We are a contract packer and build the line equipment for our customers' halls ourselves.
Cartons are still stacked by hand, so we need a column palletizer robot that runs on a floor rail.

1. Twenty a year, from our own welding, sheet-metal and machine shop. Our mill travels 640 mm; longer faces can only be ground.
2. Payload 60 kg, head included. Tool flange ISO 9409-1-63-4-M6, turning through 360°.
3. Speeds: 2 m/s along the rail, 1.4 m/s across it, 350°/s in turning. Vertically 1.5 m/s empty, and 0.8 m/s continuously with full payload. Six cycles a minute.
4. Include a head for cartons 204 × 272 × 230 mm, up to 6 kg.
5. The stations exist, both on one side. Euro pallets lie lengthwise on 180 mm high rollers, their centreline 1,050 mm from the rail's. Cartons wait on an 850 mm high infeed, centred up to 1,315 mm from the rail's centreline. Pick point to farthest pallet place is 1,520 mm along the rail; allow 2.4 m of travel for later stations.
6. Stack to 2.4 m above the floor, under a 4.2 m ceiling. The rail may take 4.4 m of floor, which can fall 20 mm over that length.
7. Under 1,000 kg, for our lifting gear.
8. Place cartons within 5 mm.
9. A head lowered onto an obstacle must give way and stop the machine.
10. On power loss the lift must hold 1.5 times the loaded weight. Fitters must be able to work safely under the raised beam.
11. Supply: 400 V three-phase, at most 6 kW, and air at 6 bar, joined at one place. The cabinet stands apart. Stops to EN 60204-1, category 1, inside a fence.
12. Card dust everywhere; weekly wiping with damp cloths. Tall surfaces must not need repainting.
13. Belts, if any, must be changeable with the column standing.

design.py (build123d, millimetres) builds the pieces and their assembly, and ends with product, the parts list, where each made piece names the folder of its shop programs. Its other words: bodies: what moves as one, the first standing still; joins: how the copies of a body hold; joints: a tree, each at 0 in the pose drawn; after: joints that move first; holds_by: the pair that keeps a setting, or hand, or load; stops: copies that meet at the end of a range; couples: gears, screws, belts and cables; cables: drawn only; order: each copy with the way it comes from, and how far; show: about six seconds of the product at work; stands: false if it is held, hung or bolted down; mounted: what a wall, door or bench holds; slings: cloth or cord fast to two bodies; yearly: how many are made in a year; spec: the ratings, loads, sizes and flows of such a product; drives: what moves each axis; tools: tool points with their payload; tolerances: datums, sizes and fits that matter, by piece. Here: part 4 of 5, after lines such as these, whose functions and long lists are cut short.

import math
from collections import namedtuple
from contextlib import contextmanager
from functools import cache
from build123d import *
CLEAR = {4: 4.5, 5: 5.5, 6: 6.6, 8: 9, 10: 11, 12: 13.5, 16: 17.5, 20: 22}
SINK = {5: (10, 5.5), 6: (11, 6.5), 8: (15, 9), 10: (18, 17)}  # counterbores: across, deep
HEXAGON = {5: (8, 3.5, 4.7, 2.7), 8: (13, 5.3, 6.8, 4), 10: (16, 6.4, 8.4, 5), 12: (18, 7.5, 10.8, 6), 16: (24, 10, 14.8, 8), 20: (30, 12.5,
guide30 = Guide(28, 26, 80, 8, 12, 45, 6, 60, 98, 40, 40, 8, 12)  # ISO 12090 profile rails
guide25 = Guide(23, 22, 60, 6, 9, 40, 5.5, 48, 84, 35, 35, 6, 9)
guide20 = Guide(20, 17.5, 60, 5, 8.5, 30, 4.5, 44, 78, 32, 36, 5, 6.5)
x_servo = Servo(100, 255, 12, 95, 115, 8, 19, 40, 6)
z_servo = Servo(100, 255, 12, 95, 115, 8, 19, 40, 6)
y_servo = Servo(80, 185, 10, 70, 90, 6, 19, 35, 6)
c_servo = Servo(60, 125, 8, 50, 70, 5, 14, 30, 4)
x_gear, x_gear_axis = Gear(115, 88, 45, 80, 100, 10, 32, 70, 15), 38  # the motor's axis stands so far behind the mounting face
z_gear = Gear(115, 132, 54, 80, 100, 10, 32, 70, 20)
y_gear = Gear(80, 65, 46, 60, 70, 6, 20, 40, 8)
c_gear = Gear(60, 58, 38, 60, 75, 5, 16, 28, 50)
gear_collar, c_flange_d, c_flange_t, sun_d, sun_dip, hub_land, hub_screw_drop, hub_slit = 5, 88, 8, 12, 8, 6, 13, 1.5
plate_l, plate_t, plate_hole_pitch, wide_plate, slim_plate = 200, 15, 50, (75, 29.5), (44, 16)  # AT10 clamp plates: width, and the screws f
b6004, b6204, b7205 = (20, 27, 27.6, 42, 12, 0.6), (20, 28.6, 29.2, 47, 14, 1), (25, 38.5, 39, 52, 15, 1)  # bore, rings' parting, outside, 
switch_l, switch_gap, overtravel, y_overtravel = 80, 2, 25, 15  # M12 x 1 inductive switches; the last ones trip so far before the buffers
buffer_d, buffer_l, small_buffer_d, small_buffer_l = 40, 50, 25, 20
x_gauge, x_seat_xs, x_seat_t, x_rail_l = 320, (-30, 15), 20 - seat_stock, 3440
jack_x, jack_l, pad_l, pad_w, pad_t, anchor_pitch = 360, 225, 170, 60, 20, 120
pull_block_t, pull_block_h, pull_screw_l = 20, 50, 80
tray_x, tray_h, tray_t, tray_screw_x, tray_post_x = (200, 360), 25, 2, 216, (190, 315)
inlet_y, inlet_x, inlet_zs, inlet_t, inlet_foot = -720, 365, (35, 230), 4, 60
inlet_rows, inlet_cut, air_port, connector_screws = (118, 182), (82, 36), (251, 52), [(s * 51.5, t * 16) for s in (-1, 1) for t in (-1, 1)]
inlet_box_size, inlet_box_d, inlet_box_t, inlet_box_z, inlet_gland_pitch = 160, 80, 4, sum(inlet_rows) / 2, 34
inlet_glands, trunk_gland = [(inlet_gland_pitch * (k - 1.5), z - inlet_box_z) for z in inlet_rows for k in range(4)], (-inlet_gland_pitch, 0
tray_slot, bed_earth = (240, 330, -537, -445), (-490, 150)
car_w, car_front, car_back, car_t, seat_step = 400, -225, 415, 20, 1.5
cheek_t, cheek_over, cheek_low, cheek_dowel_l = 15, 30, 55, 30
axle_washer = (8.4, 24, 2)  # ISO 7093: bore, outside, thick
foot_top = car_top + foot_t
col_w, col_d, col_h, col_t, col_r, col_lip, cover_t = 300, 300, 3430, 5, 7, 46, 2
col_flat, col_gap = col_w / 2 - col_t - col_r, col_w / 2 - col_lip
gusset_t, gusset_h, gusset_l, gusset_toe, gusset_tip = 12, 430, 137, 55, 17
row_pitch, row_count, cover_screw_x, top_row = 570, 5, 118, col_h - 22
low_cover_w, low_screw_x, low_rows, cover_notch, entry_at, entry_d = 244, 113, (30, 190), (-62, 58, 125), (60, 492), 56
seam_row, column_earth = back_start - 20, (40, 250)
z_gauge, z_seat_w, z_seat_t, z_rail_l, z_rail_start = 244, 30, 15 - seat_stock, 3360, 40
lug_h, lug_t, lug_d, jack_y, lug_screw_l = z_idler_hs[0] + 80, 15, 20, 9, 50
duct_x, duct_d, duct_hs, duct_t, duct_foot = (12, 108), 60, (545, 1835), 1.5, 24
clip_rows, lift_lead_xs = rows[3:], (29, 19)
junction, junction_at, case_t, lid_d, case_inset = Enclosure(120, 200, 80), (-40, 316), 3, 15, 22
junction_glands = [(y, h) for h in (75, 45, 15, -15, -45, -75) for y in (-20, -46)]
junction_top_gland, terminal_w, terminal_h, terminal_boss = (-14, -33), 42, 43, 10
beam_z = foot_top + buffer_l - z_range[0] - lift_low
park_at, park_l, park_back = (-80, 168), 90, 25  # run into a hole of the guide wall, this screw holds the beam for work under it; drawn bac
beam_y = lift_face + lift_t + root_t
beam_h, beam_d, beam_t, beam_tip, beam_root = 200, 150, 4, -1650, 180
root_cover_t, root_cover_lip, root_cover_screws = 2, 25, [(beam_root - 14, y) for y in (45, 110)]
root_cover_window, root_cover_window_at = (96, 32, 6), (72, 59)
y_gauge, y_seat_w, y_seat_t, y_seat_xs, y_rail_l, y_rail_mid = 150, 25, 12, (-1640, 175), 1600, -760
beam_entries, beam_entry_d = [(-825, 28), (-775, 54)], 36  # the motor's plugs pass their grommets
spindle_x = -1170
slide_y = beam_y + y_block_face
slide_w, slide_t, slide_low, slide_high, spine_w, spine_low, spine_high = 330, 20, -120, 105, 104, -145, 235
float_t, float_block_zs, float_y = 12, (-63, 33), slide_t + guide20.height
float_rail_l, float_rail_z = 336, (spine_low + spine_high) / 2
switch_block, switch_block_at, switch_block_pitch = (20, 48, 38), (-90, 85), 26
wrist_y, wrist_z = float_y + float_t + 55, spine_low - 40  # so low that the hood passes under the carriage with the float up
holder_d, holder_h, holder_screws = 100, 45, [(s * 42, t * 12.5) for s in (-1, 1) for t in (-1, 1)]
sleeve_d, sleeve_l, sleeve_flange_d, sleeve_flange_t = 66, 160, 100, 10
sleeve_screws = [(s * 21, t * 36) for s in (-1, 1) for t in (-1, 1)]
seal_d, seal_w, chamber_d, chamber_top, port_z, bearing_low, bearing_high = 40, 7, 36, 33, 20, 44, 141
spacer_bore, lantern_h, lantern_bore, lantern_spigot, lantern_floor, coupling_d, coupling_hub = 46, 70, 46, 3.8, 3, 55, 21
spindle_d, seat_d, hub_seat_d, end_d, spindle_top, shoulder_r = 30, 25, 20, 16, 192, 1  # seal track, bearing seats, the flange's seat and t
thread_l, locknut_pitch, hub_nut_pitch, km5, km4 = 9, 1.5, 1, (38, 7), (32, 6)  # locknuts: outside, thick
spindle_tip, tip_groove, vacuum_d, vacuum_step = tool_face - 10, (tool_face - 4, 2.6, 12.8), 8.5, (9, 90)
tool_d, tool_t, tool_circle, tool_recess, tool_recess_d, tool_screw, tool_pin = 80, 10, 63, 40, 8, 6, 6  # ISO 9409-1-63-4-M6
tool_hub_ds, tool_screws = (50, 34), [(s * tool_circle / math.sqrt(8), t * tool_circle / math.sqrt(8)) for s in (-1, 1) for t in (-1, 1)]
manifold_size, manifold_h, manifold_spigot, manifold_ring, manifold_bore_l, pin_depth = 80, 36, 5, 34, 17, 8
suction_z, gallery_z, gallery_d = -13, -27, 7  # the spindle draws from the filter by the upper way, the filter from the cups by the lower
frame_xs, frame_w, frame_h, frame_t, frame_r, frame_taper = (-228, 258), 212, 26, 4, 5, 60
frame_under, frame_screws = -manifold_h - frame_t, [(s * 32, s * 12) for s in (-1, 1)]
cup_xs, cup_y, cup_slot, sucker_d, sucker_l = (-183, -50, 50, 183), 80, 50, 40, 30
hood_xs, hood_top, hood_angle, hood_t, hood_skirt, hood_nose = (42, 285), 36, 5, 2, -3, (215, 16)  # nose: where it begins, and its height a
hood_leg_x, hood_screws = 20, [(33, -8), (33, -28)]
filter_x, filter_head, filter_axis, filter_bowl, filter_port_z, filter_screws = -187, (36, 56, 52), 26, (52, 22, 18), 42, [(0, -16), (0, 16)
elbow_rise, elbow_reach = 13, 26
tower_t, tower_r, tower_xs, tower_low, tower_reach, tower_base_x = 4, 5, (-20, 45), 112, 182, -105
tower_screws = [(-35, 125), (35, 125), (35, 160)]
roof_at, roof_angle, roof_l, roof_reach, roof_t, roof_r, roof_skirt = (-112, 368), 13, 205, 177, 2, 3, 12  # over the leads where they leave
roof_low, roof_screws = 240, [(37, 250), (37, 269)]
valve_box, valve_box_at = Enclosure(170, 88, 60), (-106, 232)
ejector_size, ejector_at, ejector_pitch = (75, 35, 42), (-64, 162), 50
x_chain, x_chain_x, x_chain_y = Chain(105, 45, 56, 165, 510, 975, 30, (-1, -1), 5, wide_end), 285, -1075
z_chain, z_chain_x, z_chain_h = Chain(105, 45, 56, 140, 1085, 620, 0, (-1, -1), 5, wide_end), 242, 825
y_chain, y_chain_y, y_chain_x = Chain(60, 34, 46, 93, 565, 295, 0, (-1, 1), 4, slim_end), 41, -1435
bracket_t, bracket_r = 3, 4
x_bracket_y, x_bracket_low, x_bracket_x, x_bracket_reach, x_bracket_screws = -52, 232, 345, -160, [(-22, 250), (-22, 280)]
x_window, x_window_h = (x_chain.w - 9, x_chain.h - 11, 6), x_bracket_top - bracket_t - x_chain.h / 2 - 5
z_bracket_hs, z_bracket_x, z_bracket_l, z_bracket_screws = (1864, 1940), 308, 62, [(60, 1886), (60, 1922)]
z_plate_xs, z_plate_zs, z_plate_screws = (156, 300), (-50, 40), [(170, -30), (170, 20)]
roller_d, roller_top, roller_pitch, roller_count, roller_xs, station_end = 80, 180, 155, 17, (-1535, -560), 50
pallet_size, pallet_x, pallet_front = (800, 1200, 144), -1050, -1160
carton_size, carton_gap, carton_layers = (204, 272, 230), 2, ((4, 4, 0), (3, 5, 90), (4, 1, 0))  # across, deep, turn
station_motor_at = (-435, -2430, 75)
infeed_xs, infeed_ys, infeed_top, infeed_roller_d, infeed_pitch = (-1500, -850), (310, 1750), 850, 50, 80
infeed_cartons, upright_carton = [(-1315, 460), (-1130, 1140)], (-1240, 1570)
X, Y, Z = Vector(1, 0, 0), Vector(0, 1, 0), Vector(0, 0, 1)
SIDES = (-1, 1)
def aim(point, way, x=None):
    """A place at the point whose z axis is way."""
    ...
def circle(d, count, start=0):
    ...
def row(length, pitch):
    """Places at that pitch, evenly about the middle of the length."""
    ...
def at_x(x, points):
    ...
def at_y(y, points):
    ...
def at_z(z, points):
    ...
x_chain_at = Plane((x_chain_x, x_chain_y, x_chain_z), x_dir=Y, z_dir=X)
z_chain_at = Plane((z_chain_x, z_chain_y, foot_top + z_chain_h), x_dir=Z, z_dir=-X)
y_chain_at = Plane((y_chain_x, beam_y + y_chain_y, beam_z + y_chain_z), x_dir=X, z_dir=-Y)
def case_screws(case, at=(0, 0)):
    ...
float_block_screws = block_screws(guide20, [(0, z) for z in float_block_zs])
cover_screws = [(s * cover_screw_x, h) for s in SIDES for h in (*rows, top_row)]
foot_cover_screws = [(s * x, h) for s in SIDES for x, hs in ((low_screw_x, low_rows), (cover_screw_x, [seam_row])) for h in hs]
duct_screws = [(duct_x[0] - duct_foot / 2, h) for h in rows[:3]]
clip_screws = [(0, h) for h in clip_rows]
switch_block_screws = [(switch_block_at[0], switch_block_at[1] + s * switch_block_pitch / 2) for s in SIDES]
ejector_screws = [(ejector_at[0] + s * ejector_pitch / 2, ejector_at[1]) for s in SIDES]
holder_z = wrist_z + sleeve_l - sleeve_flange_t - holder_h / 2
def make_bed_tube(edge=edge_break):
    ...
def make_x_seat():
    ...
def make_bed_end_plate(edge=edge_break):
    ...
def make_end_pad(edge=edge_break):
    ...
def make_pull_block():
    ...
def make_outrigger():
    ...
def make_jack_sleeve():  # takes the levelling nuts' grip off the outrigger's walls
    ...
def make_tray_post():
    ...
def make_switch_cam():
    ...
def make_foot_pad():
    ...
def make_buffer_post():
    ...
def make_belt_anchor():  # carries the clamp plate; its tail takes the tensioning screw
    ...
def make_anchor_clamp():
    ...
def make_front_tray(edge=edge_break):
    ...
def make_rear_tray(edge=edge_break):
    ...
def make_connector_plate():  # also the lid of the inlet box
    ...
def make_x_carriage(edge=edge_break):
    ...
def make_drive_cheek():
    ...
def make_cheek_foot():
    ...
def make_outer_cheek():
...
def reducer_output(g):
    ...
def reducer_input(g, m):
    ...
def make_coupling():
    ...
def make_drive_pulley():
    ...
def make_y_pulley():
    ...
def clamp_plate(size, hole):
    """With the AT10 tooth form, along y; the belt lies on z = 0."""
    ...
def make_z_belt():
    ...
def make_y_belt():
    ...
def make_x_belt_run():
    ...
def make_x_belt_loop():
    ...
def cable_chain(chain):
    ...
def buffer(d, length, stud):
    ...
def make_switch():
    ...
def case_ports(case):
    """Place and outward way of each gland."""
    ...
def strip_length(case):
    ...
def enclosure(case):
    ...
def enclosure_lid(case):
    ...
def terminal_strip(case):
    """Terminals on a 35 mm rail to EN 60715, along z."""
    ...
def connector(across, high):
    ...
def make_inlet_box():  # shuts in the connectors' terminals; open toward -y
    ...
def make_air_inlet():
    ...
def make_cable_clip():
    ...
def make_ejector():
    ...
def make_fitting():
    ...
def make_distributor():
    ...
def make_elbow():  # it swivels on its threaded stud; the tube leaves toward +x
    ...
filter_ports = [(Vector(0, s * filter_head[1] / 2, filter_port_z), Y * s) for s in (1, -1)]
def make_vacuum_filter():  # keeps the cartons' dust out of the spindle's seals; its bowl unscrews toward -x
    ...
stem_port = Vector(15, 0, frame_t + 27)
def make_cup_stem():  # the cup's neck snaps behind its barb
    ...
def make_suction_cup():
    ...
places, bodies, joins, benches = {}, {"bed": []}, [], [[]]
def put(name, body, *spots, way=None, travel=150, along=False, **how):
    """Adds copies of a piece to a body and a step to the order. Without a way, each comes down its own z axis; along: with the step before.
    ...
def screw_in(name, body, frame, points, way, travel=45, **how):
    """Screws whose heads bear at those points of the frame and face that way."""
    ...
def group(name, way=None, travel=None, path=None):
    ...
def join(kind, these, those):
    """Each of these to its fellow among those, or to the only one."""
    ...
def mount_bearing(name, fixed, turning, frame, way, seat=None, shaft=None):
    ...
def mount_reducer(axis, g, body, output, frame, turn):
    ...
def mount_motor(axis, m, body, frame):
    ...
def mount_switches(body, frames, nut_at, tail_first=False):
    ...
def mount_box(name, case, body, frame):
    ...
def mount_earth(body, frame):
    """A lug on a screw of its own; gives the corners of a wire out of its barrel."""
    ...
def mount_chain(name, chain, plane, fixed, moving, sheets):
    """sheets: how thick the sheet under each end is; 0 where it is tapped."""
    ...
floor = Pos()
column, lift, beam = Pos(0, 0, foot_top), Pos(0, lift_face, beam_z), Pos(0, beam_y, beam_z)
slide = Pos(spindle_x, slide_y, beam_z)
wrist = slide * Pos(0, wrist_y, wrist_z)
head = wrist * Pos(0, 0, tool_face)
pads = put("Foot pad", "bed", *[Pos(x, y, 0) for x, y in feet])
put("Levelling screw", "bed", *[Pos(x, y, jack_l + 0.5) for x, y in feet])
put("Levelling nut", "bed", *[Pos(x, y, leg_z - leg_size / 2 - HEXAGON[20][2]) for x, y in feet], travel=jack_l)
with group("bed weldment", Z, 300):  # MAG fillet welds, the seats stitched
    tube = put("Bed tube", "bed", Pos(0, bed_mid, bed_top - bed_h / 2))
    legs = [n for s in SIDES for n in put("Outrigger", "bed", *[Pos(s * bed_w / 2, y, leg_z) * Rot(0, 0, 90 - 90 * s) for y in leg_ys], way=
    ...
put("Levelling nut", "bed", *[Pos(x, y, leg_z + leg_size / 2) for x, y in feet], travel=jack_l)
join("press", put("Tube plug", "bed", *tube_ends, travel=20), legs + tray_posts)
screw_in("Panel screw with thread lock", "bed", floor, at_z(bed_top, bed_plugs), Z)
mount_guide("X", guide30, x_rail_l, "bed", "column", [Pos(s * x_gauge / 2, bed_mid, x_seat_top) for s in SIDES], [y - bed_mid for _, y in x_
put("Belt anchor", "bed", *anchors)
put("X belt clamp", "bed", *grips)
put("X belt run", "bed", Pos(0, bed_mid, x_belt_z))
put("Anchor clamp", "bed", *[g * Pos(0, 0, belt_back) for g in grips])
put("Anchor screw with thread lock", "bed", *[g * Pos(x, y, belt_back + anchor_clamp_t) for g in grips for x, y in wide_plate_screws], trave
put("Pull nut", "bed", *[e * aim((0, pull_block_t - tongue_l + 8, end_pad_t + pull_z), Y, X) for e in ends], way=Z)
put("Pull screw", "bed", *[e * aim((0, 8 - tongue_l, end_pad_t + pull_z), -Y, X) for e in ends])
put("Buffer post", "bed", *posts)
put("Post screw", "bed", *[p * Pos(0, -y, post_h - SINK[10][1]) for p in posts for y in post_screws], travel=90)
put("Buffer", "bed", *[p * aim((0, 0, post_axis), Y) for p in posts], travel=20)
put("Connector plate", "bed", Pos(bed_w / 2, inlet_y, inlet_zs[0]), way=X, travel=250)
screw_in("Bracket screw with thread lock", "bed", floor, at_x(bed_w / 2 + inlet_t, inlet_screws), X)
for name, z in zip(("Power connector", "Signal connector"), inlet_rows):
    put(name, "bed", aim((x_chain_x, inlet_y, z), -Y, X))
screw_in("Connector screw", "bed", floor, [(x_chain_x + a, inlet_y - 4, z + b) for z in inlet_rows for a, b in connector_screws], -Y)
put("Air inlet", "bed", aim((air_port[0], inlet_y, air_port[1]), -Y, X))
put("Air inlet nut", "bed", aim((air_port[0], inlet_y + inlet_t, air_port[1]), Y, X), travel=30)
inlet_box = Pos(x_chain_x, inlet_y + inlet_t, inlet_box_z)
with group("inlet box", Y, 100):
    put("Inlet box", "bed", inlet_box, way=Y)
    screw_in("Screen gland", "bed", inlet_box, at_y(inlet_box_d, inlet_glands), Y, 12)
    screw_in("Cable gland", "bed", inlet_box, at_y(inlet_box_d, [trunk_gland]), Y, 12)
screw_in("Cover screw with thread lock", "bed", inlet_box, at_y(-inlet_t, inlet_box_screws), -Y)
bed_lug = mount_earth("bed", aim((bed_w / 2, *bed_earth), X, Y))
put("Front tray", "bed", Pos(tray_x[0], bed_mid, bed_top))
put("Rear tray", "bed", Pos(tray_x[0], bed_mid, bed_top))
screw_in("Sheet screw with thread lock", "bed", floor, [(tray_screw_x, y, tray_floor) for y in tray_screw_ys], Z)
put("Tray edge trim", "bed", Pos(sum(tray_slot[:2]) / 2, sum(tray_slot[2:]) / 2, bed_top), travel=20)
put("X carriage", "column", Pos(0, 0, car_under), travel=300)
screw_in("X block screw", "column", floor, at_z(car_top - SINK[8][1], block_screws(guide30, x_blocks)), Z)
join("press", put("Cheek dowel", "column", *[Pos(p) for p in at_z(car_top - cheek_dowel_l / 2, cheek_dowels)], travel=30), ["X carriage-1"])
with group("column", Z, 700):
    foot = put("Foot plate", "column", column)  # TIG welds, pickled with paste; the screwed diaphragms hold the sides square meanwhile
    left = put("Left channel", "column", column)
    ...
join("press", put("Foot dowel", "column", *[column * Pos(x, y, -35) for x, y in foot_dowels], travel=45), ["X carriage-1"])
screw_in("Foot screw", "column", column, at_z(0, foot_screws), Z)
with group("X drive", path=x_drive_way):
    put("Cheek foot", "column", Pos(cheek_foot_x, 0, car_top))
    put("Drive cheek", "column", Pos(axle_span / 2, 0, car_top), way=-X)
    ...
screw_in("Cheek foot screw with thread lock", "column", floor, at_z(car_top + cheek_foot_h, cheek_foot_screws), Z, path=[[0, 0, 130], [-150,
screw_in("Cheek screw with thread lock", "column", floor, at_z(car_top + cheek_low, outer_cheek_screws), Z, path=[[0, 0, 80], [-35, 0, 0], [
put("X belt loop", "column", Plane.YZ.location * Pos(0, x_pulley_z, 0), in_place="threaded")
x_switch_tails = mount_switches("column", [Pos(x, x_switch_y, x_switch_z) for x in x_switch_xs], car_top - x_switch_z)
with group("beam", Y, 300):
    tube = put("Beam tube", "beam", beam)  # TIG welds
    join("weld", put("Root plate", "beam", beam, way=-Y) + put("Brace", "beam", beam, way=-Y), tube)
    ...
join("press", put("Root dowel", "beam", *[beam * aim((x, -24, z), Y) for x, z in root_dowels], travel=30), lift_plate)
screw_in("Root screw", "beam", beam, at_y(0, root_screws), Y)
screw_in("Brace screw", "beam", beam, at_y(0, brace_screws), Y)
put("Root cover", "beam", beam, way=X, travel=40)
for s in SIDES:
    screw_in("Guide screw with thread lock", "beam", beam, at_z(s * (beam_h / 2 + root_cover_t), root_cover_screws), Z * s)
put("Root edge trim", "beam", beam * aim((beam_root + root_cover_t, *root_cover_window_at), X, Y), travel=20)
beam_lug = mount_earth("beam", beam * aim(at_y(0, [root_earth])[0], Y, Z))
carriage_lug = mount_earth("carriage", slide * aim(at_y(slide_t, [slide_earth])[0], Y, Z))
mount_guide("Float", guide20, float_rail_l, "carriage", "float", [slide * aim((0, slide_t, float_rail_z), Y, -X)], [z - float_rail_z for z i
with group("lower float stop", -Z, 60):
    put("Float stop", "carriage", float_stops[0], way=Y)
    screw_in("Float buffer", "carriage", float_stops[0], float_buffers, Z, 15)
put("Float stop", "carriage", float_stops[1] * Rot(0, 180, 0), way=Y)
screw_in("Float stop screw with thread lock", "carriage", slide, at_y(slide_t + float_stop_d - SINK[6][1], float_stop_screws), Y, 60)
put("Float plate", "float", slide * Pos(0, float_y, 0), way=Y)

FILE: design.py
screw_in("Float block screw", "float", slide, at_y(float_y + float_t - SINK[5][1], float_block_screws), Y)
put("Switch block", "carriage", slide * Pos(switch_block_at[0], slide_t, switch_block_at[1]), way=Y)
screw_in("Switch block screw", "carriage", slide, at_y(slide_t + switch_block[1], switch_block_screws), Y, 65)
float_face = -spine_w / 2 - switch_gap
float_tail = mount_switches("carriage", [slide * aim((float_face, float_y + float_t / 2, switch_block_at[1]), -X)], float_face - switch_block_at[0] + switch_block[0] / 2)
put("Sleeve holder", "float", slide * Pos(0, wrist_y, holder_z), way=Y)
screw_in("Holder screw", "float", slide, [(x, float_y + float_t + holder_d, holder_z + z) for x, z in holder_screws], Y, 120)
sleeve = put("Sleeve", "float", wrist, travel=400)
join("press", put("Shaft seal", "float", wrist, way=-Z) + put("Shaft seal", "float", wrist * Pos(0, 0, chamber_top)), sleeve)
spindle = put("Spindle", "head", wrist, way=-Z, travel=200)
mount_bearing("Spindle bearing", "head", "float", wrist * Pos(0, 0, bearing_low), Z, shaft=spindle)

put("Bearing spacer", "float", wrist * Pos(0, 0, bearing_low + b7205[4]))
mount_bearing("Spindle bearing", "head", "float", wrist * Pos(0, 0, bearing_high), Z, shaft=spindle)
put("Locknut", "head", wrist * Pos(0, 0, nut_seats[1]))
put("Coupling key", "head", wrist * Pos(0, 0, spindle_keys[1][1]), way=X)
put("Lantern", "float", wrist * Pos(0, 0, sleeve_l))
put("Coupling", "head", wrist * Pos(0, 0, nut_seats[1] + thread_l))
screw_in("Lantern screw", "float", wrist, at_z(sleeve_l + lantern_h - SINK[6][1], sleeve_screws), Z, 100)
c_drive = wrist * Pos(0, 0, sleeve_l + lantern_h)
mount_reducer("C", c_gear, "float", "head", c_drive, 0)
screw_in("C reducer screw", "float", c_drive, at_z(c_flange_t, circle(c_gear.circle, 4)), Z)
c_plugs = mount_motor("C", c_servo, "float", c_drive * Pos(0, 0, c_gear.length + c_gear.adapter))
put("Vacuum fitting", "float", wrist * aim((-sleeve_d / 2, 0, port_z), -X), travel=20)
put("Flange key", "head", wrist * Pos(0, 0, spindle_keys[0][1]), way=X)
put("Tool flange", "head", head, way=-Z)
put("Flange locknut", "head", wrist * Pos(0, 0, nut_seats[0] - km4[1]), way=-Z)
put("Tip O-ring", "head", wrist * Pos(0, 0, tip_groove[0] - tip_groove[1] / 2), way=-Z, travel=20)
cup_frame = head * Pos(0, 0, frame_under)
vacuum_filter = cup_frame * Pos(filter_x, 0, frame_t)
stems = [cup_frame * Pos(x, s * cup_y, 0) * Rot(0, 0, 180 * ((x > 0) == (abs(x) > cup_y))) for s in SIDES for x in cup_xs]
elbows = [head * aim(at, way, -X) for at, way in manifold_ports[:2]] + [vacuum_filter * aim(at, way, X) for at, way in filter_ports]
with group("suction head", -Z, 100):
    manifold = put("Manifold", "head", head)
    join("press", put("Head dowel", "head", head * Pos(tool_circle / 2, 0, -pin_depth)), manifold)
    put("Distributor", "head", *[head * aim(at, way, Z) for at, way in manifold_ports[2:]], travel=20)
    put("Elbow", "head", *elbows[:2], travel=20)
    put("Hose hood", "head", head)
    for s in SIDES:
        screw_in("Hood screw with thread lock", "head", head, at_y(s * (manifold_size / 2 + hood_t), hood_screws), Y * s, 20)
    put("Cup frame", "head", cup_frame, way=-Z)
    screw_in("Frame screw with thread lock", "head", cup_frame, at_z(0, frame_screws), -Z)
    put("Vacuum filter", "head", vacuum_filter)
    screw_in("Frame screw with thread lock", "head", vacuum_filter, at_z(-frame_t, filter_screws), -Z)
    put("Elbow", "head", *elbows[2:], travel=12)
    cup_stems = put("Cup stem", "head", *stems)
    put("Stem nut", "head", *[s * Pos(0, 0, -HEXAGON[10][3]) for s in stems], way=-Z)
    join("press", put("Suction cup", "head", *stems, way=-Z), cup_stems)
screw_in("Head screw with thread lock", "head", cup_frame, at_z(0, tool_screws), -Z, 60)

# ---- covers, boxes and cable chains
put("Chain tower", "carriage", slide)
screw_in("Bracket screw with thread lock", "carriage", slide, at_y(-tower_t, tower_screws), -Y)
put("Ejector", "carriage", slide * Pos(ejector_at[0], -tower_t, ejector_at[1]), way=-Y)
screw_in("Ejector screw", "carriage", slide, at_y(-tower_t - ejector_size[1], ejector_screws), -Y)
valve_box_frame, junction_frame = slide * Pos(valve_box_at[0], -tower_t, valve_box_at[1]), column * Pos(junction_at[0], 0, junction_at[1])
mount_box("Carriage box", valve_box, "carriage", valve_box_frame)
put("Cover", "column", column, way=-Y, travel=300)
screw_in("Cover screw with thread lock", "column", column, at_y(0, [*cover_screws, (0, top_row)]), -Y)
with group("foot cover", -Y, 300):
    foot_cover = put("Foot cover", "column", column, way=-Y)
    join("press", screw_in("Box nut", "column", column, at_y(cover_t, case_screws(junction, junction_at)), Y, 10), foot_cover)
screw_in("Cover screw with thread lock", "column", column, at_y(0, foot_cover_screws), -Y)
put("Cover grommet", "column", column * aim((entry_at[0], 0, entry_at[1]), Y), way=-Y, travel=20)
mount_box("Junction box", junction, "column", junction_frame)
put("Duct", "column", column * Pos(0, 0, duct_hs[0]), way=-Y)
screw_in("Cover screw with thread lock", "column", column, at_y(-duct_t, duct_screws), -Y)
put("Cable clip", "column", *[column * Pos(x, 0, h) for x, h in clip_screws], way=-Y)
screw_in("Cover screw with thread lock", "column", column, at_y(-3, clip_screws), -Y)
put("X chain bracket", "column", column, way=X, travel=300)
screw_in("Bracket screw with thread lock", "column", column, at_x(col_flat + bracket_t, x_bracket_screws), X)
put("Bracket edge trim", "column", column * aim((x_chain_x, x_bracket_y, x_window_h), Y, X), travel=20)
column_lug = mount_earth("column", column * aim((col_w / 2, *column_earth), X, Z))
put("Z chain bracket", "column", column * Pos(0, 0, z_bracket_hs[0]), way=X, travel=300)
screw_in("Sheet screw with thread lock", "column", column, at_x(col_w / 2 + bracket_t, z_bracket_screws), X)
put("Z chain plate", "beam", lift * Pos(0, seat_step, 0), way=X, travel=300)
screw_in("Bracket screw with thread lock", "beam", lift, at_y(seat_step - bracket_t, z_plate_screws), -Y)
mount_chain("X cable chain", x_chain, x_chain_at, "bed", "column", (tray_t, bracket_t))
mount_chain("Z cable chain", z_chain, z_chain_at, "column", "beam", (bracket_t, bracket_t))
mount_chain("Y cable chain", y_chain, y_chain_at, "beam", "carriage", (0, 0))
put("Chain roof", "carriage", slide, travel=140)
screw_in("Guide screw with thread lock", "carriage", slide, at_y(roof_t, roof_screws), Y, 15)

# ---- the stations, the pallet and its cartons
stations = put("Pallet station", "bed", floor, way=-X, travel=300)
rollers = put("Station roller", "bed", *[aim((roller_xs[0], station_end - roller_pitch * (k + 0.5), roller_top - roller_d / 2), X) for k in range(roller_count)], along=True)
put("Station motor", "bed", Pos(station_motor_at), along=True)
stations += put("Infeed frame", "bed", floor, way=-X, travel=300)
infeed = put("Infeed rollers", "bed", floor, along=True)
pallet = put("Pallet", "bed", Pos(pallet_x, pallet_front, roller_top), travel=100)
joins += [[pallet[0], roller, "rests"] for roller in rollers[1:8:3]]
under = {}
for layer, (across, deep, turn) in enumerate(carton_layers):
    w, d = (carton_size[k] + carton_gap for k in ((0, 1), (1, 0))[turn > 0])
    spots = [Vector(pallet_x + x, pallet_front + d * (k + 0.5), roller_top + pallet_size[2] + layer * carton_size[2]) for k in range(deep) for x in row(across * w, w)]
    cartons = dict(zip(put("Carton", "bed", *[Pos(p) * Rot(0, 0, turn) for p in spots], travel=50), spots))
    for name, p in cartons.items():
        joins += [[name, below, "rests"] for below in [n for n, q in under.items() if max(abs(p.X - q.X), abs(p.Y - q.Y)) < (w + d) / 2 - 10] or pallet]
    under = cartons
join("rests", put("Carton", "bed", *[Pos(x, y, infeed_top) for x, y in infeed_cartons], travel=50), infeed)
join("rests", put("Carton", "bed", Pos(*upright_carton, infeed_top + carton_size[1] / 2) * Rot(90, 0, 0) * Pos(0, 0, -carton_size[2] / 2), way=Z, travel=50), infeed)


# ================================================================ cables and hoses
def route(body, corners, d):
    """Points and ways along straight runs with bends of a little over three diameters."""
    corners = [Vector(c) for c in corners]
    ways = [(b - a).normalized() for a, b in zip(corners, corners[1:])]
    through = [(corners[0], ways[0])]
    for corner, before, after in zip(corners[1:], ways, ways[1:]):
        setback = d * max(3.3 * math.tan(math.radians(before.get_angle(after)) / 2), 0.5)
        through += [(corner - before * setback, before), (corner + after * setback, after)]
    through.append((corners[-1], ways[-1]))
    kept = [q for k, q in enumerate(through) if k == 0 or (q[0] - through[k - 1][0]).dot(q[1]) > 1]
    return [[body, [round(v, 1) for v in p], [round(v, 3) for v in way]] for p, way in kept]


def lane(plane, chain, across, inward):
    """A cable's place at the fixed and at the moving end of a chain."""
    return (plane.from_local_coords((chain.fixed, inward - chain.radius, across)), plane.from_local_coords((chain.moving, chain.radius + chain.sag - inward, across)))


def in_chain(plane, chain, across, inward, fixed, moving):
    r = chain.radius - inward
    spots = [(fixed, (0, -r), -X), (fixed, (-r, 0), Y), (moving, (0, r), X), (moving, (chain.moving - chain.pitch, r + chain.sag), X)]
    return [[body, [round(v, 1) for v in plane.from_local_coords((*p, across))], list(plane.x_dir * way.X + plane.y_dir * way.Y)] for body, p, way in spots]


def from_inlet(k, power, d):
    """From the connector plate, out of the inlet box and through the X chain; gives the points so far and the first corners on the column."""
    across, inward = lane_pitch * (k - 2), layer_gap * (1 if power else -1)
    start, end = lane(x_chain_at, x_chain, across, inward)
    if (k, power) == (0, True):  # air
        corners = [Vector(air_port[0], inlet_y + 20, air_port[1])]
    else:
        x, z = inlet_glands[k - 1 + 4 * (not power)] if k else trunk_gland
        back = Vector(x_chain_x + 0.6 * x, inlet_y + 12, inlet_rows[not power] - 12 * (k == 0))
        corners = [back, back + Y * 12, inlet_box.position + Vector(x, inlet_box_d - 18, z)]
    y = tray_slot[2] + ((10, 51), (37, 67))[k > 0][power]
    corners += [(corners[-1].X, y, corners[-1].Z), (start.X, y, start.Z), start]
    rise = Vector(end.X, -4 if power else -18, end.Z)
    return route("bed", corners, d) + in_chain(x_chain_at, x_chain, across, inward, "bed", "column"), [end, rise, rise + Vector(-12, -14, 70)]


def up_the_duct(k, inner, corners, d):
    """On through the duct and the Z chain; gives the points and the first corners on the beam."""
    across, inward = lane_pitch * (2 - k), layer_gap * (1 if inner else -1)
    start, end = lane(z_chain_at, z_chain, across, inward)
    x, y, top = duct_x[0] + 32 + 13 * k, -22 if inner else -44, foot_top + z_bracket_hs[1] + 45 + 6 * k
    corners += [(x, y, foot_top + duct_hs[0] - 45), (x, y, foot_top + duct_hs[1] + 40), (start.X - 45, -28, top), (start.X, start.Y, top), start]
    return route("column", corners, d) + in_chain(z_chain_at, z_chain, across, inward, "column", "beam"), [end, Vector(end.X, end.Y, beam_z + over_plate)]


def along_the_beam(across, corners, d, inward=0):
    """On inside the beam, up through its top and through the Y chain; gives the points and the first corners on the carriage."""
    start, end = lane(y_chain_at, y_chain, across, inward)
    x, z = beam_entries[across < 0][0] + 0.8 * inward, beam_z + 40 - inward
    corners += [(corners[-1].X, start.Y + 20, beam_z + over_plate), (beam_root - 80, start.Y + 10, z), (x + 150, start.Y, z), (x, start.Y, z), (x, start.Y, start.Z), start]
    return route("beam", corners, d) + in_chain(y_chain_at, y_chain, across, inward, "beam", "carriage"), [end, end + X * 75]


def terminal(frame, case, k):
    """The corners from a terminal out through gland k."""
    at, way = case_ports(case)[k]
    side = strip_length(case) / 2 - 12 if (way.Z != 0) == (case is junction) else terminal_w / 2
    inner = at - way * (at.dot(way) - side)
    return [frame.position + inner, frame.position + at + way * 55]


def cable(d, finish, through):
    return {"d": d, "finish": finish, "through": through}


lane_pitch, layer_gap, y_lanes, over_plate = 17, 6.5, (21, 9, -9, -21), 62
ORANGE, GREEN, DARK_GREEN, BLACK_LEAD, HOSE = "#d9601e plastic", "#3a9a48 plastic", "#24502c plastic", "black rubber", "#27447e plastic"
entry = Vector(entry_at[0], 0, foot_top + entry_at[1])
cables = []
for power, d, finish in ((True, 11, ORANGE), (False, 8, GREEN)):
    k = int(not power)
    # X motor: in through the foot cover, with a loop under its plugs
    so_far, corners = from_inlet(2, power, d)
    plug, hole = x_plugs[k], entry + Vector(-8, 0, 8 - 16 * k)
    corners += [(hole.X + 90, -70, hole.Z - 30), (hole.X, -70, hole.Z), (hole.X, plug.Y, hole.Z), (plug.X - 80, plug.Y, hole.Z), (plug.X - 80, plug.Y, plug.Z - 60), plug - Z * 60, plug]
    cables.append(cable(d, DARK_GREEN if k else BLACK_LEAD, so_far + route("column", corners, d)))
    # Z motor: through the duct, up the cover and over to the plugs
    so_far, corners = from_inlet(1, power, d)
    plug, x, y = z_plugs[1 - k], lift_lead_xs[k], -d / 2 - 0.5
    corners += [(x, -34, foot_top + duct_hs[0] - 45), (x, -34, foot_top + duct_hs[0] + 100), (x, y, foot_top + duct_hs[1] - 200)]
    sweep = [([x - 70, -12, plug.Z - 110], [-0.8, 0, 0.6]), ([-col_w / 2 - 15, -12, plug.Z - 45], [-0.9, 0.2, 0.4])] if k else [([-col_w / 2 + 5, -14, plug.Z - 15], [-0.98, 0, 0.2])]
    sweep = [["column", *q] for q in sweep + [(list(plug + X * 40), list(-X)), (list(plug), list(-X))]]
    cables.append(cable(d, finish, so_far + route("column", corners + [(x, y, plug.Z - 230)], d) + sweep))
    d, finish = min(d, 9), DARK_GREEN if k else BLACK_LEAD
    # Y motor
    so_far, corners = from_inlet(3, power, d)
    more, corners = up_the_duct(4, power, corners, d)
    plug = y_plugs[k]
    cables.append(cable(d, finish, so_far + more + route("beam", corners + [(corners[-1].X, slide_y - 40, beam_z + over_plate), plug - Y * 70, plug], d)))
    # C motor, with slack for the float
    so_far, corners = from_inlet(4, power, d)
    more, corners = up_the_duct(3, power, corners, d)
    further, corners = along_the_beam(y_lanes[2 + k], corners, d)
    plug = c_plugs[k]
    loop = [(spindle_x + 165, slide_y - 40, beam_z + 260), (spindle_x + 165, plug.Y, beam_z + 210), (spindle_x + 130, plug.Y, plug.Z - 55)]
    points = route("carriage", corners + loop + [plug - Z * 55, plug], d)
    cables.append(cable(d, finish, so_far + more + further + points[:-5] + [["float", *q[1:]] for q in points[-5:]]))

# Air to the ejector
ejector = (slide * Pos(ejector_at[0], -tower_t - ejector_size[1] / 2, ejector_at[1])).position
so_far, corners = from_inlet(0, True, 8)
more, corners = up_the_duct(0, False, corners, 8)
further, corners = along_the_beam(y_lanes[0], corners, 8)
port = ejector + Vector(ejector_size[0] / 2 + 8, 0, -9)
cables.append(cable(8, HOSE, so_far + more + further + route("carriage", corners + [(spindle_x + 170, port.Y - 60, beam_z + 230), (spindle_x + 130, port.Y, port.Z), port], 8)))
# Vacuum to the sleeve, from the manifold through the filter and back, and on to each cup
port, fitting = ejector + Vector(-ejector_size[0] / 2 - 8, 0, -9), (wrist * Pos(-sleeve_d / 2 - 20, 0, port_z)).position
points = route("carriage", [port, port - X * 65, (port.X - 65, fitting.Y, port.Z - 15), (port.X - 65, fitting.Y, fitting.Z + 15), fitting - X * 50, fitting], 8)
cables.append(cable(8, BLACK_LEAD, points[:5] + [["float", *q[1:]] for q in points[5:]]))
for pair in zip(elbows[:2], elbows[2:]):
    cables.append(cable(8, BLACK_LEAD, [["head", list((elbow * Pos(elbow_reach, 0, elbow_rise)).position), list(-X)] for elbow in pair]))
for stem in stems:
    end, way = (stem * Pos(stem_port)).position, Plane(stem).x_dir
    s, t, outer = math.copysign(1, end.X - spindle_x), math.copysign(1, end.Y - head.position.Y), abs(stem.position.X - spindle_x) > cup_y
    start = head.position + Vector(s * (manifold_size / 2 + 26), t * 5, gallery_z + (-5 if outer else 5))
    over = head.position + Vector(s * (118 if outer else 103), t * 42, gallery_z + (4 if outer else 7))
    cables.append(cable(6, BLACK_LEAD, [["head", list(start), [s, 0, 0]], ["head", list(over), [s * 0.45 * outer, t * 0.9, 0]], ["head", list(end), list(-way)]]))

# Signals: the trunk to the junction box, and on to the carriage box
so_far, corners = from_inlet(0, False, 7)
inner, outer = terminal(junction_frame, junction, 1)
cables.append(cable(7, BLACK_LEAD, so_far + route("column", corners + [(150, -75, outer.Z + 70), (outer.X + 25, outer.Y - 15, outer.Z), outer - X * 25, inner], 7)))
inner, outer = terminal(junction_frame, junction, len(junction_glands))
more, corners = up_the_duct(2, True, [inner, outer], 7)
further, corners = along_the_beam(y_lanes[1], corners, 7)
inner, outer = terminal(valve_box_frame, valve_box, 2)
cables.append(cable(7, DARK_GREEN, more + further + route("carriage", corners + [(spindle_x + 140, outer.Y - 40, outer.Z + 20), outer + X * 45, inner], 7)))
inner, outer = terminal(valve_box_frame, valve_box, 1)
port = ejector + Vector(-ejector_size[0] / 2 - 8, 0, 10)
cables.append(cable(5, BLACK_LEAD, route("carriage", [inner, outer, (outer.X, port.Y, port.Z), port], 5)))
inner, outer = terminal(valve_box_frame, valve_box, 0)
cables.append(cable(5, BLACK_LEAD, route("carriage", [inner, outer, (outer.X, float_tail[0].Y, beam_z + 170), (outer.X + 30, float_tail[0].Y, float_tail[0].Z), float_tail[0]], 5)))
for k, tail in enumerate(y_switch_tails):
    inner, outer = terminal(junction_frame, junction, (0, 2, 3, 4)[k])
    more, corners = up_the_duct((1, 1, 1.5, 2)[k], k == 0, [inner, outer + X * 8 * k, (outer.X + 8 * k, outer.Y, foot_top + gusset_h)], 5)
    y, z = beam_y + 70 + 6 * k, beam_z + over_plate
    corners += [(corners[-1].X, y + 24, z), (beam_root - 30, y + 24, z), (beam_root - 110, y, tail.Z), (tail.X, y, tail.Z), tail]
    cables.append(cable(5, BLACK_LEAD, more + route("beam", corners, 5)))
for k, tail in enumerate(z_switch_tails):
    inner, outer = terminal(junction_frame, junction, 5 + k)
    hole, y = entry + Vector(10, 0, 8 * (k - 1.5)), 222 + 6 * k
    corners = [inner, outer + X * 25, (outer.X + 25, -50, foot_top + gusset_h), (hole.X, -50, hole.Z), (hole.X, 160, hole.Z), (tail.X, y, hole.Z + (20 if tail.Z > hole.Z else -60)), (tail.X, y, tail.Z), tail]
    cables.append(cable(5, BLACK_LEAD, route("column", corners, 5)))
for k, tail in enumerate(x_switch_tails):
    inner, outer = terminal(junction_frame, junction, 9 + k)
    corners = [inner, outer + X * 8 * k, (outer.X + 8 * k, -60, foot_top + 130), (20, tail.Y, foot_top + 110 - 8 * k), tail + Z * (50 - 6 * k), tail]
    cables.append(cable(5, BLACK_LEAD, route("column", corners, 5)))

# Earth, 6 mm2, from the bed to the column, the beam and the carriage: the ball guides are no conductors
EARTH, earth_lane, earth_rise = "#9ab52e plastic", (lane_pitch / 2, 15), tray_slot[3] - 12
start, end = lane(x_chain_at, x_chain, *earth_lane)
through = route("bed", [bed_lug[0], (bed_lug[0].X, earth_rise + 12, bed_lug[0].Z), (start.X - 40, earth_rise, bed_lug[0].Z), (start.X, earth_rise, bed_lug[0].Z), (start.X, earth_rise, start.Z), start], 4)
through += in_chain(x_chain_at, x_chain, *earth_lane, "bed", "column")
cables.append(cable(4, EARTH, through + route("column", [end, (end.X, 12, end.Z), (end.X - 90, 12, column_lug[1].Z + 10), column_lug[1] + Z * 10, column_lug[0]], 4)))
more, corners = up_the_duct(0, True, [column_lug[0], column_lug[1] + Z * 40, (col_w / 2 + 8, -30, foot_top + gusset_h + 15)], 4)
x, over = corners[-1].X, beam_lug[1] + Z * 12
cables.append(cable(4, EARTH, more + route("beam", [corners[0], (x, corners[0].Y, over.Z), (x, over.Y, over.Z), over, beam_lug[0]], 4)))
further, corners = along_the_beam(sum(y_lanes[:2]) / 2, [beam_lug[0], beam_lug[1], beam_lug[1] + Vector(30, 25, 0), Vector(beam_root + 18, beam_y + 28, beam_lug[1].Z), Vector(beam_root + 18, beam_y + 28, beam_z + over_plate)], 4, 8)
cables.append(cable(4, EARTH, further + route("carriage", corners + [(carriage_lug[0].X, slide_y - 30, beam_z + 190), carriage_lug[1] + Z * 70, carriage_lug[0]], 4)))


if __name__ == "__main__":
    assembly = Compound(children=[
        *[at * make_foot_pad() for at in places["Foot pad"]],  # Foot pad
        *[at * threaded_rod(20, jack_l) for at in places["Levelling screw"]],  # Levelling screw
        *[at * hex_nut(20) for at in places["Levelling nut"]],  # Levelling nut
        places["Bed tube"][0] * make_bed_tube(),  # Bed tube-1
        *[at * make_outrigger() for at in places["Outrigger"]],  # Outrigger
        *[at * make_jack_sleeve() for at in places["Jack sleeve"]],  # Jack sleeve
        *[at * make_tray_post() for at in places["Tray post"]],  # Tray post
        *[at * make_bed_end_plate() for at in places["Bed end plate"]],  # Bed end plate
        *[at * make_x_seat() for at in places["X seat"]],  # X seat
        *[at * make_end_pad() for at in places["End pad"]],  # End pad
        *[at * make_pull_block() for at in places["Pull block"]],  # Pull block
        *[at * make_switch_cam() for at in places["Switch cam"]],  # Switch cam
        *[at * make_tube_plug() for at in places["Tube plug"]],  # Tube plug
        *[at * guide_rail(guide30, x_rail_l) for at in places["X rail"]],  # X rail
        *[at * cap_screw(8, 30) for at in places["X rail screw"]],  # X rail screw
        *[at * guide_block(guide30) for at in places["X block"]],  # X block
        *[at * make_belt_anchor() for at in places["Belt anchor"]],  # Belt anchor
        *[at * clamp_plate(wide_plate, CLEAR[8]) for at in places["X belt clamp"]],  # X belt clamp
        places["X belt run"][0] * make_x_belt_run(),  # X belt run-1
        *[at * make_anchor_clamp() for at in places["Anchor clamp"]],  # Anchor clamp
        *[at * button_screw(8, 35) for at in places["Anchor screw with thread lock"]],  # Anchor screw with thread lock
        *[at * hex_nut(12) for at in places["Pull nut"]],  # Pull nut
        *[at * hex_bolt(12, pull_screw_l) for at in places["Pull screw"]],  # Pull screw
        *[at * make_buffer_post() for at in places["Buffer post"]],  # Buffer post
        *[at * cap_screw(10, 70) for at in places["Post screw"]],  # Post screw
        *[at * buffer(buffer_d, buffer_l, 10) for at in places["Buffer"]],  # Buffer
        places["Connector plate"][0] * make_connector_plate(),  # Connector plate-1
        *[at * cap_screw(6, 12) for at in places["Bracket screw with thread lock"]],  # Bracket screw with thread lock
        places["Power connector"][0] * connector(8, 4),  # Power connector-1
        places["Signal connector"][0] * connector(12, 6),  # Signal connector-1
        *[at * button_screw(4, 8) for at in places["Connector screw"]],  # Connector screw
        places["Air inlet"][0] * make_air_inlet(),  # Air inlet-1
        places["Air inlet nut"][0] * hex_nut(16, True),  # Air inlet nut-1
        places["Inlet box"][0] * make_inlet_box(),  # Inlet box-1
        *[at * make_screen_gland() for at in places["Screen gland"]],  # Screen gland
        *[at * make_earth_lug() for at in places["Earth lug"]],  # Earth lug
        *[at * cap_screw(5, 8) for at in places["Earth screw"]],  # Earth screw
        places["Front tray"][0] * make_front_tray(),  # Front tray-1
        places["Rear tray"][0] * make_rear_tray(),  # Rear tray-1
        *[at * button_screw(5, 8) for at in places["Sheet screw with thread lock"]],  # Sheet screw with thread lock
        places["Tray edge trim"][0] * edge_trim(tray_slot[1] - tray_slot[0], tray_slot[3] - tray_slot[2], 10, tray_t),  # Tray edge trim-1
        places["X carriage"][0] * make_x_carriage(),  # X carriage-1
        places["Drive cheek"][0] * make_drive_cheek(),  # Drive cheek-1
        places["Cheek foot"][0] * make_cheek_foot(),  # Cheek foot-1
        *[at * cap_screw(10, 50) for at in places["Cheek tie screw with thread lock"]],  # Cheek tie screw with thread lock
        places["X reducer"][0] * make_x_reducer_housing(),  # X reducer-1
        places["X reducer output"][0] * reducer_output(x_gear),  # X reducer output-1
        places["X reducer input"][0] * reducer_input(x_gear, x_servo),  # X reducer input-1
        *[at * button_screw(10, 25) for at in places["Reducer screw"]],  # Reducer screw
        *[at * make_drive_pulley() for at in places["Drive pulley"]],  # Drive pulley
        *[at * make_pulley_washer() for at in places["Pulley washer"]],  # Pulley washer
        *[at * cap_screw(12, 35) for at in places["Pulley screw with thread lock"]],  # Pulley screw with thread lock
        *[at * make_idler_axle() for at in places["Idler axle"]],  # Idler axle
        *[at * bearing_ring(b6004, False) for at in places["Idler bearing inner ring"]],  # Idler bearing inner ring
        *[at * bearing_ring(b6004, True) for at in places["Idler bearing outer ring"]],  # Idler bearing outer ring
        *[at * make_plain_idler() for at in places["Plain idler"]],  # Plain idler
        *[at * make_plain_flange() for at in places["Plain flange"]],  # Plain flange
        *[at * button_screw(4, 10) for at in places["Flange screw with thread lock"]],  # Flange screw with thread lock
        places["X belt loop"][0] * make_x_belt_loop(),  # X belt loop-1
        places["Outer cheek"][0] * make_outer_cheek(),  # Outer cheek-1
        *[at * ring(*axle_washer) for at in places["Axle washer"]],  # Axle washer
        *[at * button_screw(8, 16) for at in places["Axle screw with thread lock"]],  # Axle screw with thread lock

        *[at * button_screw(8, 50) for at in places["Long axle screw with thread lock"]],  # Long axle screw with thread lock
        *[at * dowel(10, cheek_dowel_l) for at in places["Cheek dowel"]],  # Cheek dowel
        *[at * cap_screw(10, 75) for at in places["Cheek foot screw with thread lock"]],  # Cheek foot screw with thread lock
        *[at * cap_screw(8, 70) for at in places["Cheek screw with thread lock"]],  # Cheek screw with thread lock
        *[at * make_switch() for at in places["Proximity switch"]],  # Proximity switch
        *[at * hex_nut(12, True) for at in places["Switch nut"]],  # Switch nut
        *[at * cap_screw(8, 20) for at in places["X block screw"]],  # X block screw
        places["X motor"][0] * servo_housing(x_servo),  # X motor-1
        places["X motor rotor"][0] * servo_rotor(x_servo),  # X motor rotor-1
        *[at * cap_screw(8, 25) for at in places["X motor screw"]],  # X motor screw
        *[at * cap_screw(6, 16) for at in places["Hub screw"]],  # Hub screw
        *[at * make_plug() for at in places["Motor plug"]],  # Motor plug
        places["Foot plate"][0] * make_foot_plate(),  # Foot plate-1
        places["Left channel"][0] * make_left_channel(),  # Left channel-1
        *[at * make_diaphragm() for at in places["Diaphragm"]],  # Diaphragm
        *[at * clinch_nut(6) for at in places["Web nut"]],  # Web nut
        *[at * button_screw(6, 12) for at in places["Panel screw with thread lock"]],  # Panel screw with thread lock
        places["Right channel"][0] * make_right_channel(),  # Right channel-1
        places["Guide wall"][0] * make_guide_wall(),  # Guide wall-1
        places["Back wall"][0] * make_back_wall(),  # Back wall-1
        *[at * make_gusset() for at in places["Gusset"]],  # Gusset
        *[at * make_z_seat() for at in places["Z seat"]],  # Z seat
        *[at * make_jack_lug() for at in places["Jack lug"]],  # Jack lug
        places["Bulkhead"][0] * make_bulkhead(),  # Bulkhead-1
        *[at * button_screw(8, 20) for at in places["Bulkhead screw with thread lock"]],  # Bulkhead screw with thread lock
        *[at * dowel(8, 20) for at in places["Bulkhead dowel"]],  # Bulkhead dowel
        *[at * guide_rail(guide25, z_rail_l) for at in places["Z rail"]],  # Z rail
        *[at * cap_screw(6, 25) for at in places["Z rail screw"]],  # Z rail screw
        *[at * guide_block(guide25) for at in places["Z block"]],  # Z block
        *[at * make_toothed_idler() for at in places["Toothed idler"]],  # Toothed idler
        *[at * make_toothed_flange() for at in places["Toothed flange"]],  # Toothed flange
        *[at * make_idler_block() for at in places["Idler block"]],  # Idler block
        *[at * make_idler_shoe() for at in places["Idler shoe"]],  # Idler shoe
        *[at * cap_screw(10, 30) for at in places["Idler screw"]],  # Idler screw
        *[at * hex_nut(8) for at in places["Jack nut"]],  # Jack nut
        *[at * hex_bolt(8, lug_screw_l + 10) for at in places["Jack screw"]],  # Jack screw
        *[at * cap_screw(10, 75) for at in places["Top post screw"]],  # Top post screw
        *[at * hex_nut(10) for at in places["Top post nut"]],  # Top post nut
        places["Reducer cup"][0] * make_reducer_cup(),  # Reducer cup-1
        places["Z reducer"][0] * reducer_housing(z_gear),  # Z reducer-1
        places["Z reducer output"][0] * reducer_output(z_gear),  # Z reducer output-1
        places["Z reducer input"][0] * reducer_input(z_gear, z_servo),  # Z reducer input-1
        places["Z reducer adapter"][0] * reducer_adapter(z_gear, z_servo),  # Z reducer adapter-1
        *[at * button_screw(10, 25) for at in places["Lift reducer screw"]],  # Lift reducer screw
        *[at * cap_screw(8, 25) for at in places["Cup screw"]],  # Cup screw
        places["Z motor"][0] * servo_housing(z_servo),  # Z motor-1
        places["Z motor rotor"][0] * servo_rotor(z_servo),  # Z motor rotor-1
        *[at * cap_screw(8, 25) for at in places["Z motor screw"]],  # Z motor screw
        places["Z belt clamp"][0] * clamp_plate(wide_plate, 8),  # Z belt clamp-1
        places["Z belt"][0] * make_z_belt(),  # Z belt-1
        places["Z belt carrier"][0] * make_z_belt_carrier(),  # Z belt carrier-1
        *[at * cap_screw(8, 35) for at in places["Z clamp screw with thread lock"]],  # Z clamp screw with thread lock
        places["Lift plate"][0] * make_lift_plate(),  # Lift plate-1
        *[at * cap_screw(6, 14) for at in places["Z block screw"]],  # Z block screw
        *[at * cap_screw(10, 30) for at in places["Carrier screw"]],  # Carrier screw
        places["Parking nut"][0] * hex_nut(20, True),  # Parking nut-1
        places["Parking screw"][0] * hex_bolt(20, park_l),  # Parking screw-1
        places["Cap"][0] * make_cap(),  # Cap-1
        *[at * dowel(12, 35) for at in places["Foot dowel"]],  # Foot dowel
        *[at * cap_screw(16, 35) for at in places["Foot screw"]],  # Foot screw
        places["Beam tube"][0] * make_beam_tube(),  # Beam tube-1
        places["Root plate"][0] * make_root_plate(),  # Root plate-1
        places["Brace"][0] * make_brace(),  # Brace-1
        *[at * make_y_seat() for at in places["Y seat"]],  # Y seat
        places["Pull lug"][0] * make_pull_lug(),  # Pull lug-1
        *[at * guide_rail(guide20, y_rail_l) for at in places["Y rail"]],  # Y rail
        *[at * cap_screw(5, 20) for at in places["Y rail screw"]],  # Y rail screw
        *[at * guide_block(guide20) for at in places["Y block"]],  # Y block
        places["Nut block"][0] * make_nut_block(),  # Nut block-1
        places["Y drive mount"][0] * make_y_drive_mount(),  # Y drive mount-1
        places["Y reducer"][0] * reducer_housing(y_gear),  # Y reducer-1
        places["Y reducer output"][0] * reducer_output(y_gear),  # Y reducer output-1
        places["Y reducer input"][0] * reducer_input(y_gear, y_servo),  # Y reducer input-1
        places["Y reducer adapter"][0] * reducer_adapter(y_gear, y_servo),  # Y reducer adapter-1
        *[at * button_screw(6, 20) for at in places["Y reducer screw"]],  # Y reducer screw
        places["Y pulley"][0] * make_y_pulley(),  # Y pulley-1
        *[at * make_y_flange() for at in places["Y flange"]],  # Y flange
        places["Y washer"][0] * make_y_washer(),  # Y washer-1
        places["Y pulley screw with thread lock"][0] * button_screw(6, 20),  # Y pulley screw with thread lock-1
        places["Y belt"][0] * make_y_belt(),  # Y belt-1
        places["Y idler"][0] * make_y_idler(),  # Y idler-1
        *[at * bearing_ring(b6204, False) for at in places["Y bearing inner ring"]],  # Y bearing inner ring
        *[at * bearing_ring(b6204, True) for at in places["Y bearing outer ring"]],  # Y bearing outer ring
        places["Idler bush"][0] * make_idler_bush(),  # Idler bush-1
        places["Y belt clamp"][0] * clamp_plate(slim_plate, CLEAR[5]),  # Y belt clamp-1
        places["Y belt holder"][0] * make_y_belt_holder(),  # Y belt holder-1
        places["Y clamp plate"][0] * make_y_clamp_plate(),  # Y clamp plate-1
        *[at * button_screw(5, 35) for at in places["Y clamp screw with thread lock"]],  # Y clamp screw with thread lock
        *[at * cap_screw(8, 50) for at in places["Mount screw"]],  # Mount screw
        places["Idler washer"][0] * ring(13, 24, 2.5),  # Idler washer-1
        places["Idler bolt"][0] * cap_screw(12, 60),  # Idler bolt-1
        places["Tension screw"][0] * cap_screw(8, 30),  # Tension screw-1
        places["Y motor"][0] * servo_housing(y_servo),  # Y motor-1
        places["Y motor rotor"][0] * servo_rotor(y_servo),  # Y motor rotor-1
        *[at * cap_screw(6, 20) for at in places["Y motor screw"]],  # Y motor screw
        places["Y stop"][0] * make_y_stop(),  # Y stop-1
        *[at * cap_screw(6, 55) for at in places["Y stop screw"]],  # Y stop screw
        *[at * buffer(small_buffer_d, small_buffer_l, 6) for at in places["Y buffer"]],  # Y buffer
        places["Y chain guide"][0] * make_y_chain_guide(),  # Y chain guide-1
        *[at * button_screw(4, 8) for at in places["Guide screw with thread lock"]],  # Guide screw with thread lock
        *[at * grommet(beam_entry_d, beam_t) for at in places["Beam grommet"]],  # Beam grommet
        places["Y carriage"][0] * make_y_carriage(),  # Y carriage-1
        *[at * cap_screw(5, 20) for at in places["Y block screw"]],  # Y block screw
        *[at * cap_screw(6, 25) for at in places["Y clamp fixing screw"]],  # Y clamp fixing screw
        *[at * dowel(10, 24) for at in places["Root dowel"]],  # Root dowel
        *[at * cap_screw(12, 25) for at in places["Root screw"]],  # Root screw
        *[at * cap_screw(10, 25) for at in places["Brace screw"]],  # Brace screw
        places["Root cover"][0] * make_root_cover(),  # Root cover-1
        places["Root edge trim"][0] * edge_trim(*root_cover_window, root_cover_t),  # Root edge trim-1
        places["Float rail"][0] * guide_rail(guide20, float_rail_l),  # Float rail-1
        *[at * cap_screw(5, 20) for at in places["Float rail screw"]],  # Float rail screw
        *[at * guide_block(guide20) for at in places["Float block"]],  # Float block
        *[at * make_float_stop() for at in places["Float stop"]],  # Float stop
        *[at * buffer(small_buffer_d, small_buffer_l, 6) for at in places["Float buffer"]],  # Float buffer
        *[at * cap_screw(6, 55) for at in places["Float stop screw with thread lock"]],  # Float stop screw with thread lock
        places["Float plate"][0] * make_float_plate(),  # Float plate-1
        *[at * cap_screw(5, 12) for at in places["Float block screw"]],  # Float block screw
        places["Switch block"][0] * make_switch_block(),  # Switch block-1
        *[at * cap_screw(5, 60) for at in places["Switch block screw"]],  # Switch block screw
        places["Sleeve holder"][0] * make_sleeve_holder(),  # Sleeve holder-1
        *[at * cap_screw(8, 110) for at in places["Holder screw"]],  # Holder screw
        places["Sleeve"][0] * make_sleeve(),  # Sleeve-1
        *[at * make_shaft_seal() for at in places["Shaft seal"]],  # Shaft seal
        places["Spindle"][0] * make_spindle(),  # Spindle-1
        *[at * bearing_ring(b7205, False) for at in places["Spindle bearing inner ring"]],  # Spindle bearing inner ring
        *[at * bearing_ring(b7205, True) for at in places["Spindle bearing outer ring"]],  # Spindle bearing outer ring
        places["Bearing spacer"][0] * make_bearing_spacer(),  # Bearing spacer-1
        places["Locknut"][0] * locknut(seat_d, *km5),  # Locknut-1
        places["Coupling key"][0] * parallel_key(1),  # Coupling key-1
        places["Lantern"][0] * make_lantern(),  # Lantern-1
        places["Coupling"][0] * make_coupling(),  # Coupling-1
        *[at * cap_screw(6, 90) for at in places["Lantern screw"]],  # Lantern screw
        places["C reducer"][0] * reducer_housing(c_gear),  # C reducer-1
        places["C reducer output"][0] * reducer_output(c_gear),  # C reducer output-1
        places["C reducer input"][0] * reducer_input(c_gear, c_servo),  # C reducer input-1
        places["C reducer adapter"][0] * reducer_adapter(c_gear, c_servo),  # C reducer adapter-1
        *[at * cap_screw(5, 20) for at in places["C reducer screw"]],  # C reducer screw
        places["C motor"][0] * servo_housing(c_servo),  # C motor-1
        places["C motor rotor"][0] * servo_rotor(c_servo),  # C motor rotor-1
        *[at * cap_screw(5, 16) for at in places["C motor screw"]],  # C motor screw
        places["C hub screw"][0] * cap_screw(4, 12),  # C hub screw-1
        places["Vacuum fitting"][0] * make_fitting(),  # Vacuum fitting-1
        places["Flange key"][0] * parallel_key(0),  # Flange key-1
        places["Tool flange"][0] * make_tool_flange(),  # Tool flange-1
        places["Flange locknut"][0] * locknut(hub_seat_d, *km4),  # Flange locknut-1
        places["Tip O-ring"][0] * make_o_ring(),  # Tip O-ring-1
        places["Manifold"][0] * make_manifold(),  # Manifold-1
        places["Head dowel"][0] * dowel(tool_pin, 2 * pin_depth),  # Head dowel-1
        *[at * make_elbow() for at in places["Elbow"]],  # Elbow
        places["Hose hood"][0] * make_hose_hood(),  # Hose hood-1
        *[at * button_screw(4, 10) for at in places["Hood screw with thread lock"]],  # Hood screw with thread lock
        places["Cup frame"][0] * make_cup_frame(),  # Cup frame-1
        *[at * button_screw(5, 12) for at in places["Frame screw with thread lock"]],  # Frame screw with thread lock
        places["Vacuum filter"][0] * make_vacuum_filter(),  # Vacuum filter-1
        *[at * make_distributor() for at in places["Distributor"]],  # Distributor
        *[at * make_cup_stem() for at in places["Cup stem"]],  # Cup stem
        *[at * hex_nut(10, True) for at in places["Stem nut"]],  # Stem nut
        *[at * make_suction_cup() for at in places["Suction cup"]],  # Suction cup
        *[at * button_screw(tool_screw, 50) for at in places["Head screw with thread lock"]],  # Head screw with thread lock
        places["Chain tower"][0] * make_chain_tower(),  # Chain tower-1
        places["Ejector"][0] * make_ejector(),  # Ejector-1
        *[at * cap_screw(4, 40) for at in places["Ejector screw"]],  # Ejector screw
        places["Carriage box"][0] * enclosure(valve_box),  # Carriage box-1
        *[at * button_screw(4, 8) for at in places["Box screw"]],  # Box screw
        places["Carriage box terminals"][0] * terminal_strip(valve_box),  # Carriage box terminals-1
        *[at * button_screw(4, 10) for at in places["Terminal screw"]],  # Terminal screw
        *[at * make_gland() for at in places["Cable gland"]],  # Cable gland
        places["Carriage box lid"][0] * enclosure_lid(valve_box),  # Carriage box lid-1
        *[at * cap_screw(4, 20) for at in places["Lid screw"]],  # Lid screw
        places["Cover"][0] * make_cover(),  # Cover-1
        *[at * button_screw(5, 12) for at in places["Cover screw with thread lock"]],  # Cover screw with thread lock
        places["Foot cover"][0] * make_foot_cover(),  # Foot cover-1
        *[at * clinch_nut(4) for at in places["Box nut"]],  # Box nut
        places["Cover grommet"][0] * grommet(entry_d, cover_t),  # Cover grommet-1
        places["Junction box"][0] * enclosure(junction),  # Junction box-1
        places["Junction box terminals"][0] * terminal_strip(junction),  # Junction box terminals-1
        places["Junction box lid"][0] * enclosure_lid(junction),  # Junction box lid-1
        places["Duct"][0] * make_duct(),  # Duct-1
        *[at * make_cable_clip() for at in places["Cable clip"]],  # Cable clip
        places["X chain bracket"][0] * make_x_chain_bracket(),  # X chain bracket-1
        places["Bracket edge trim"][0] * edge_trim(*x_window, bracket_t),  # Bracket edge trim-1
        places["Z chain bracket"][0] * make_z_chain_bracket(),  # Z chain bracket-1
        places["Z chain plate"][0] * make_z_chain_plate(),  # Z chain plate-1
        places["X cable chain"][0] * cable_chain(x_chain),  # X cable chain-1
        *[at * button_screw(5, 12) for at in places["Chain screw with thread lock"]],  # Chain screw with thread lock
        *[at * hex_nut(5) for at in places["Chain nut"]],  # Chain nut
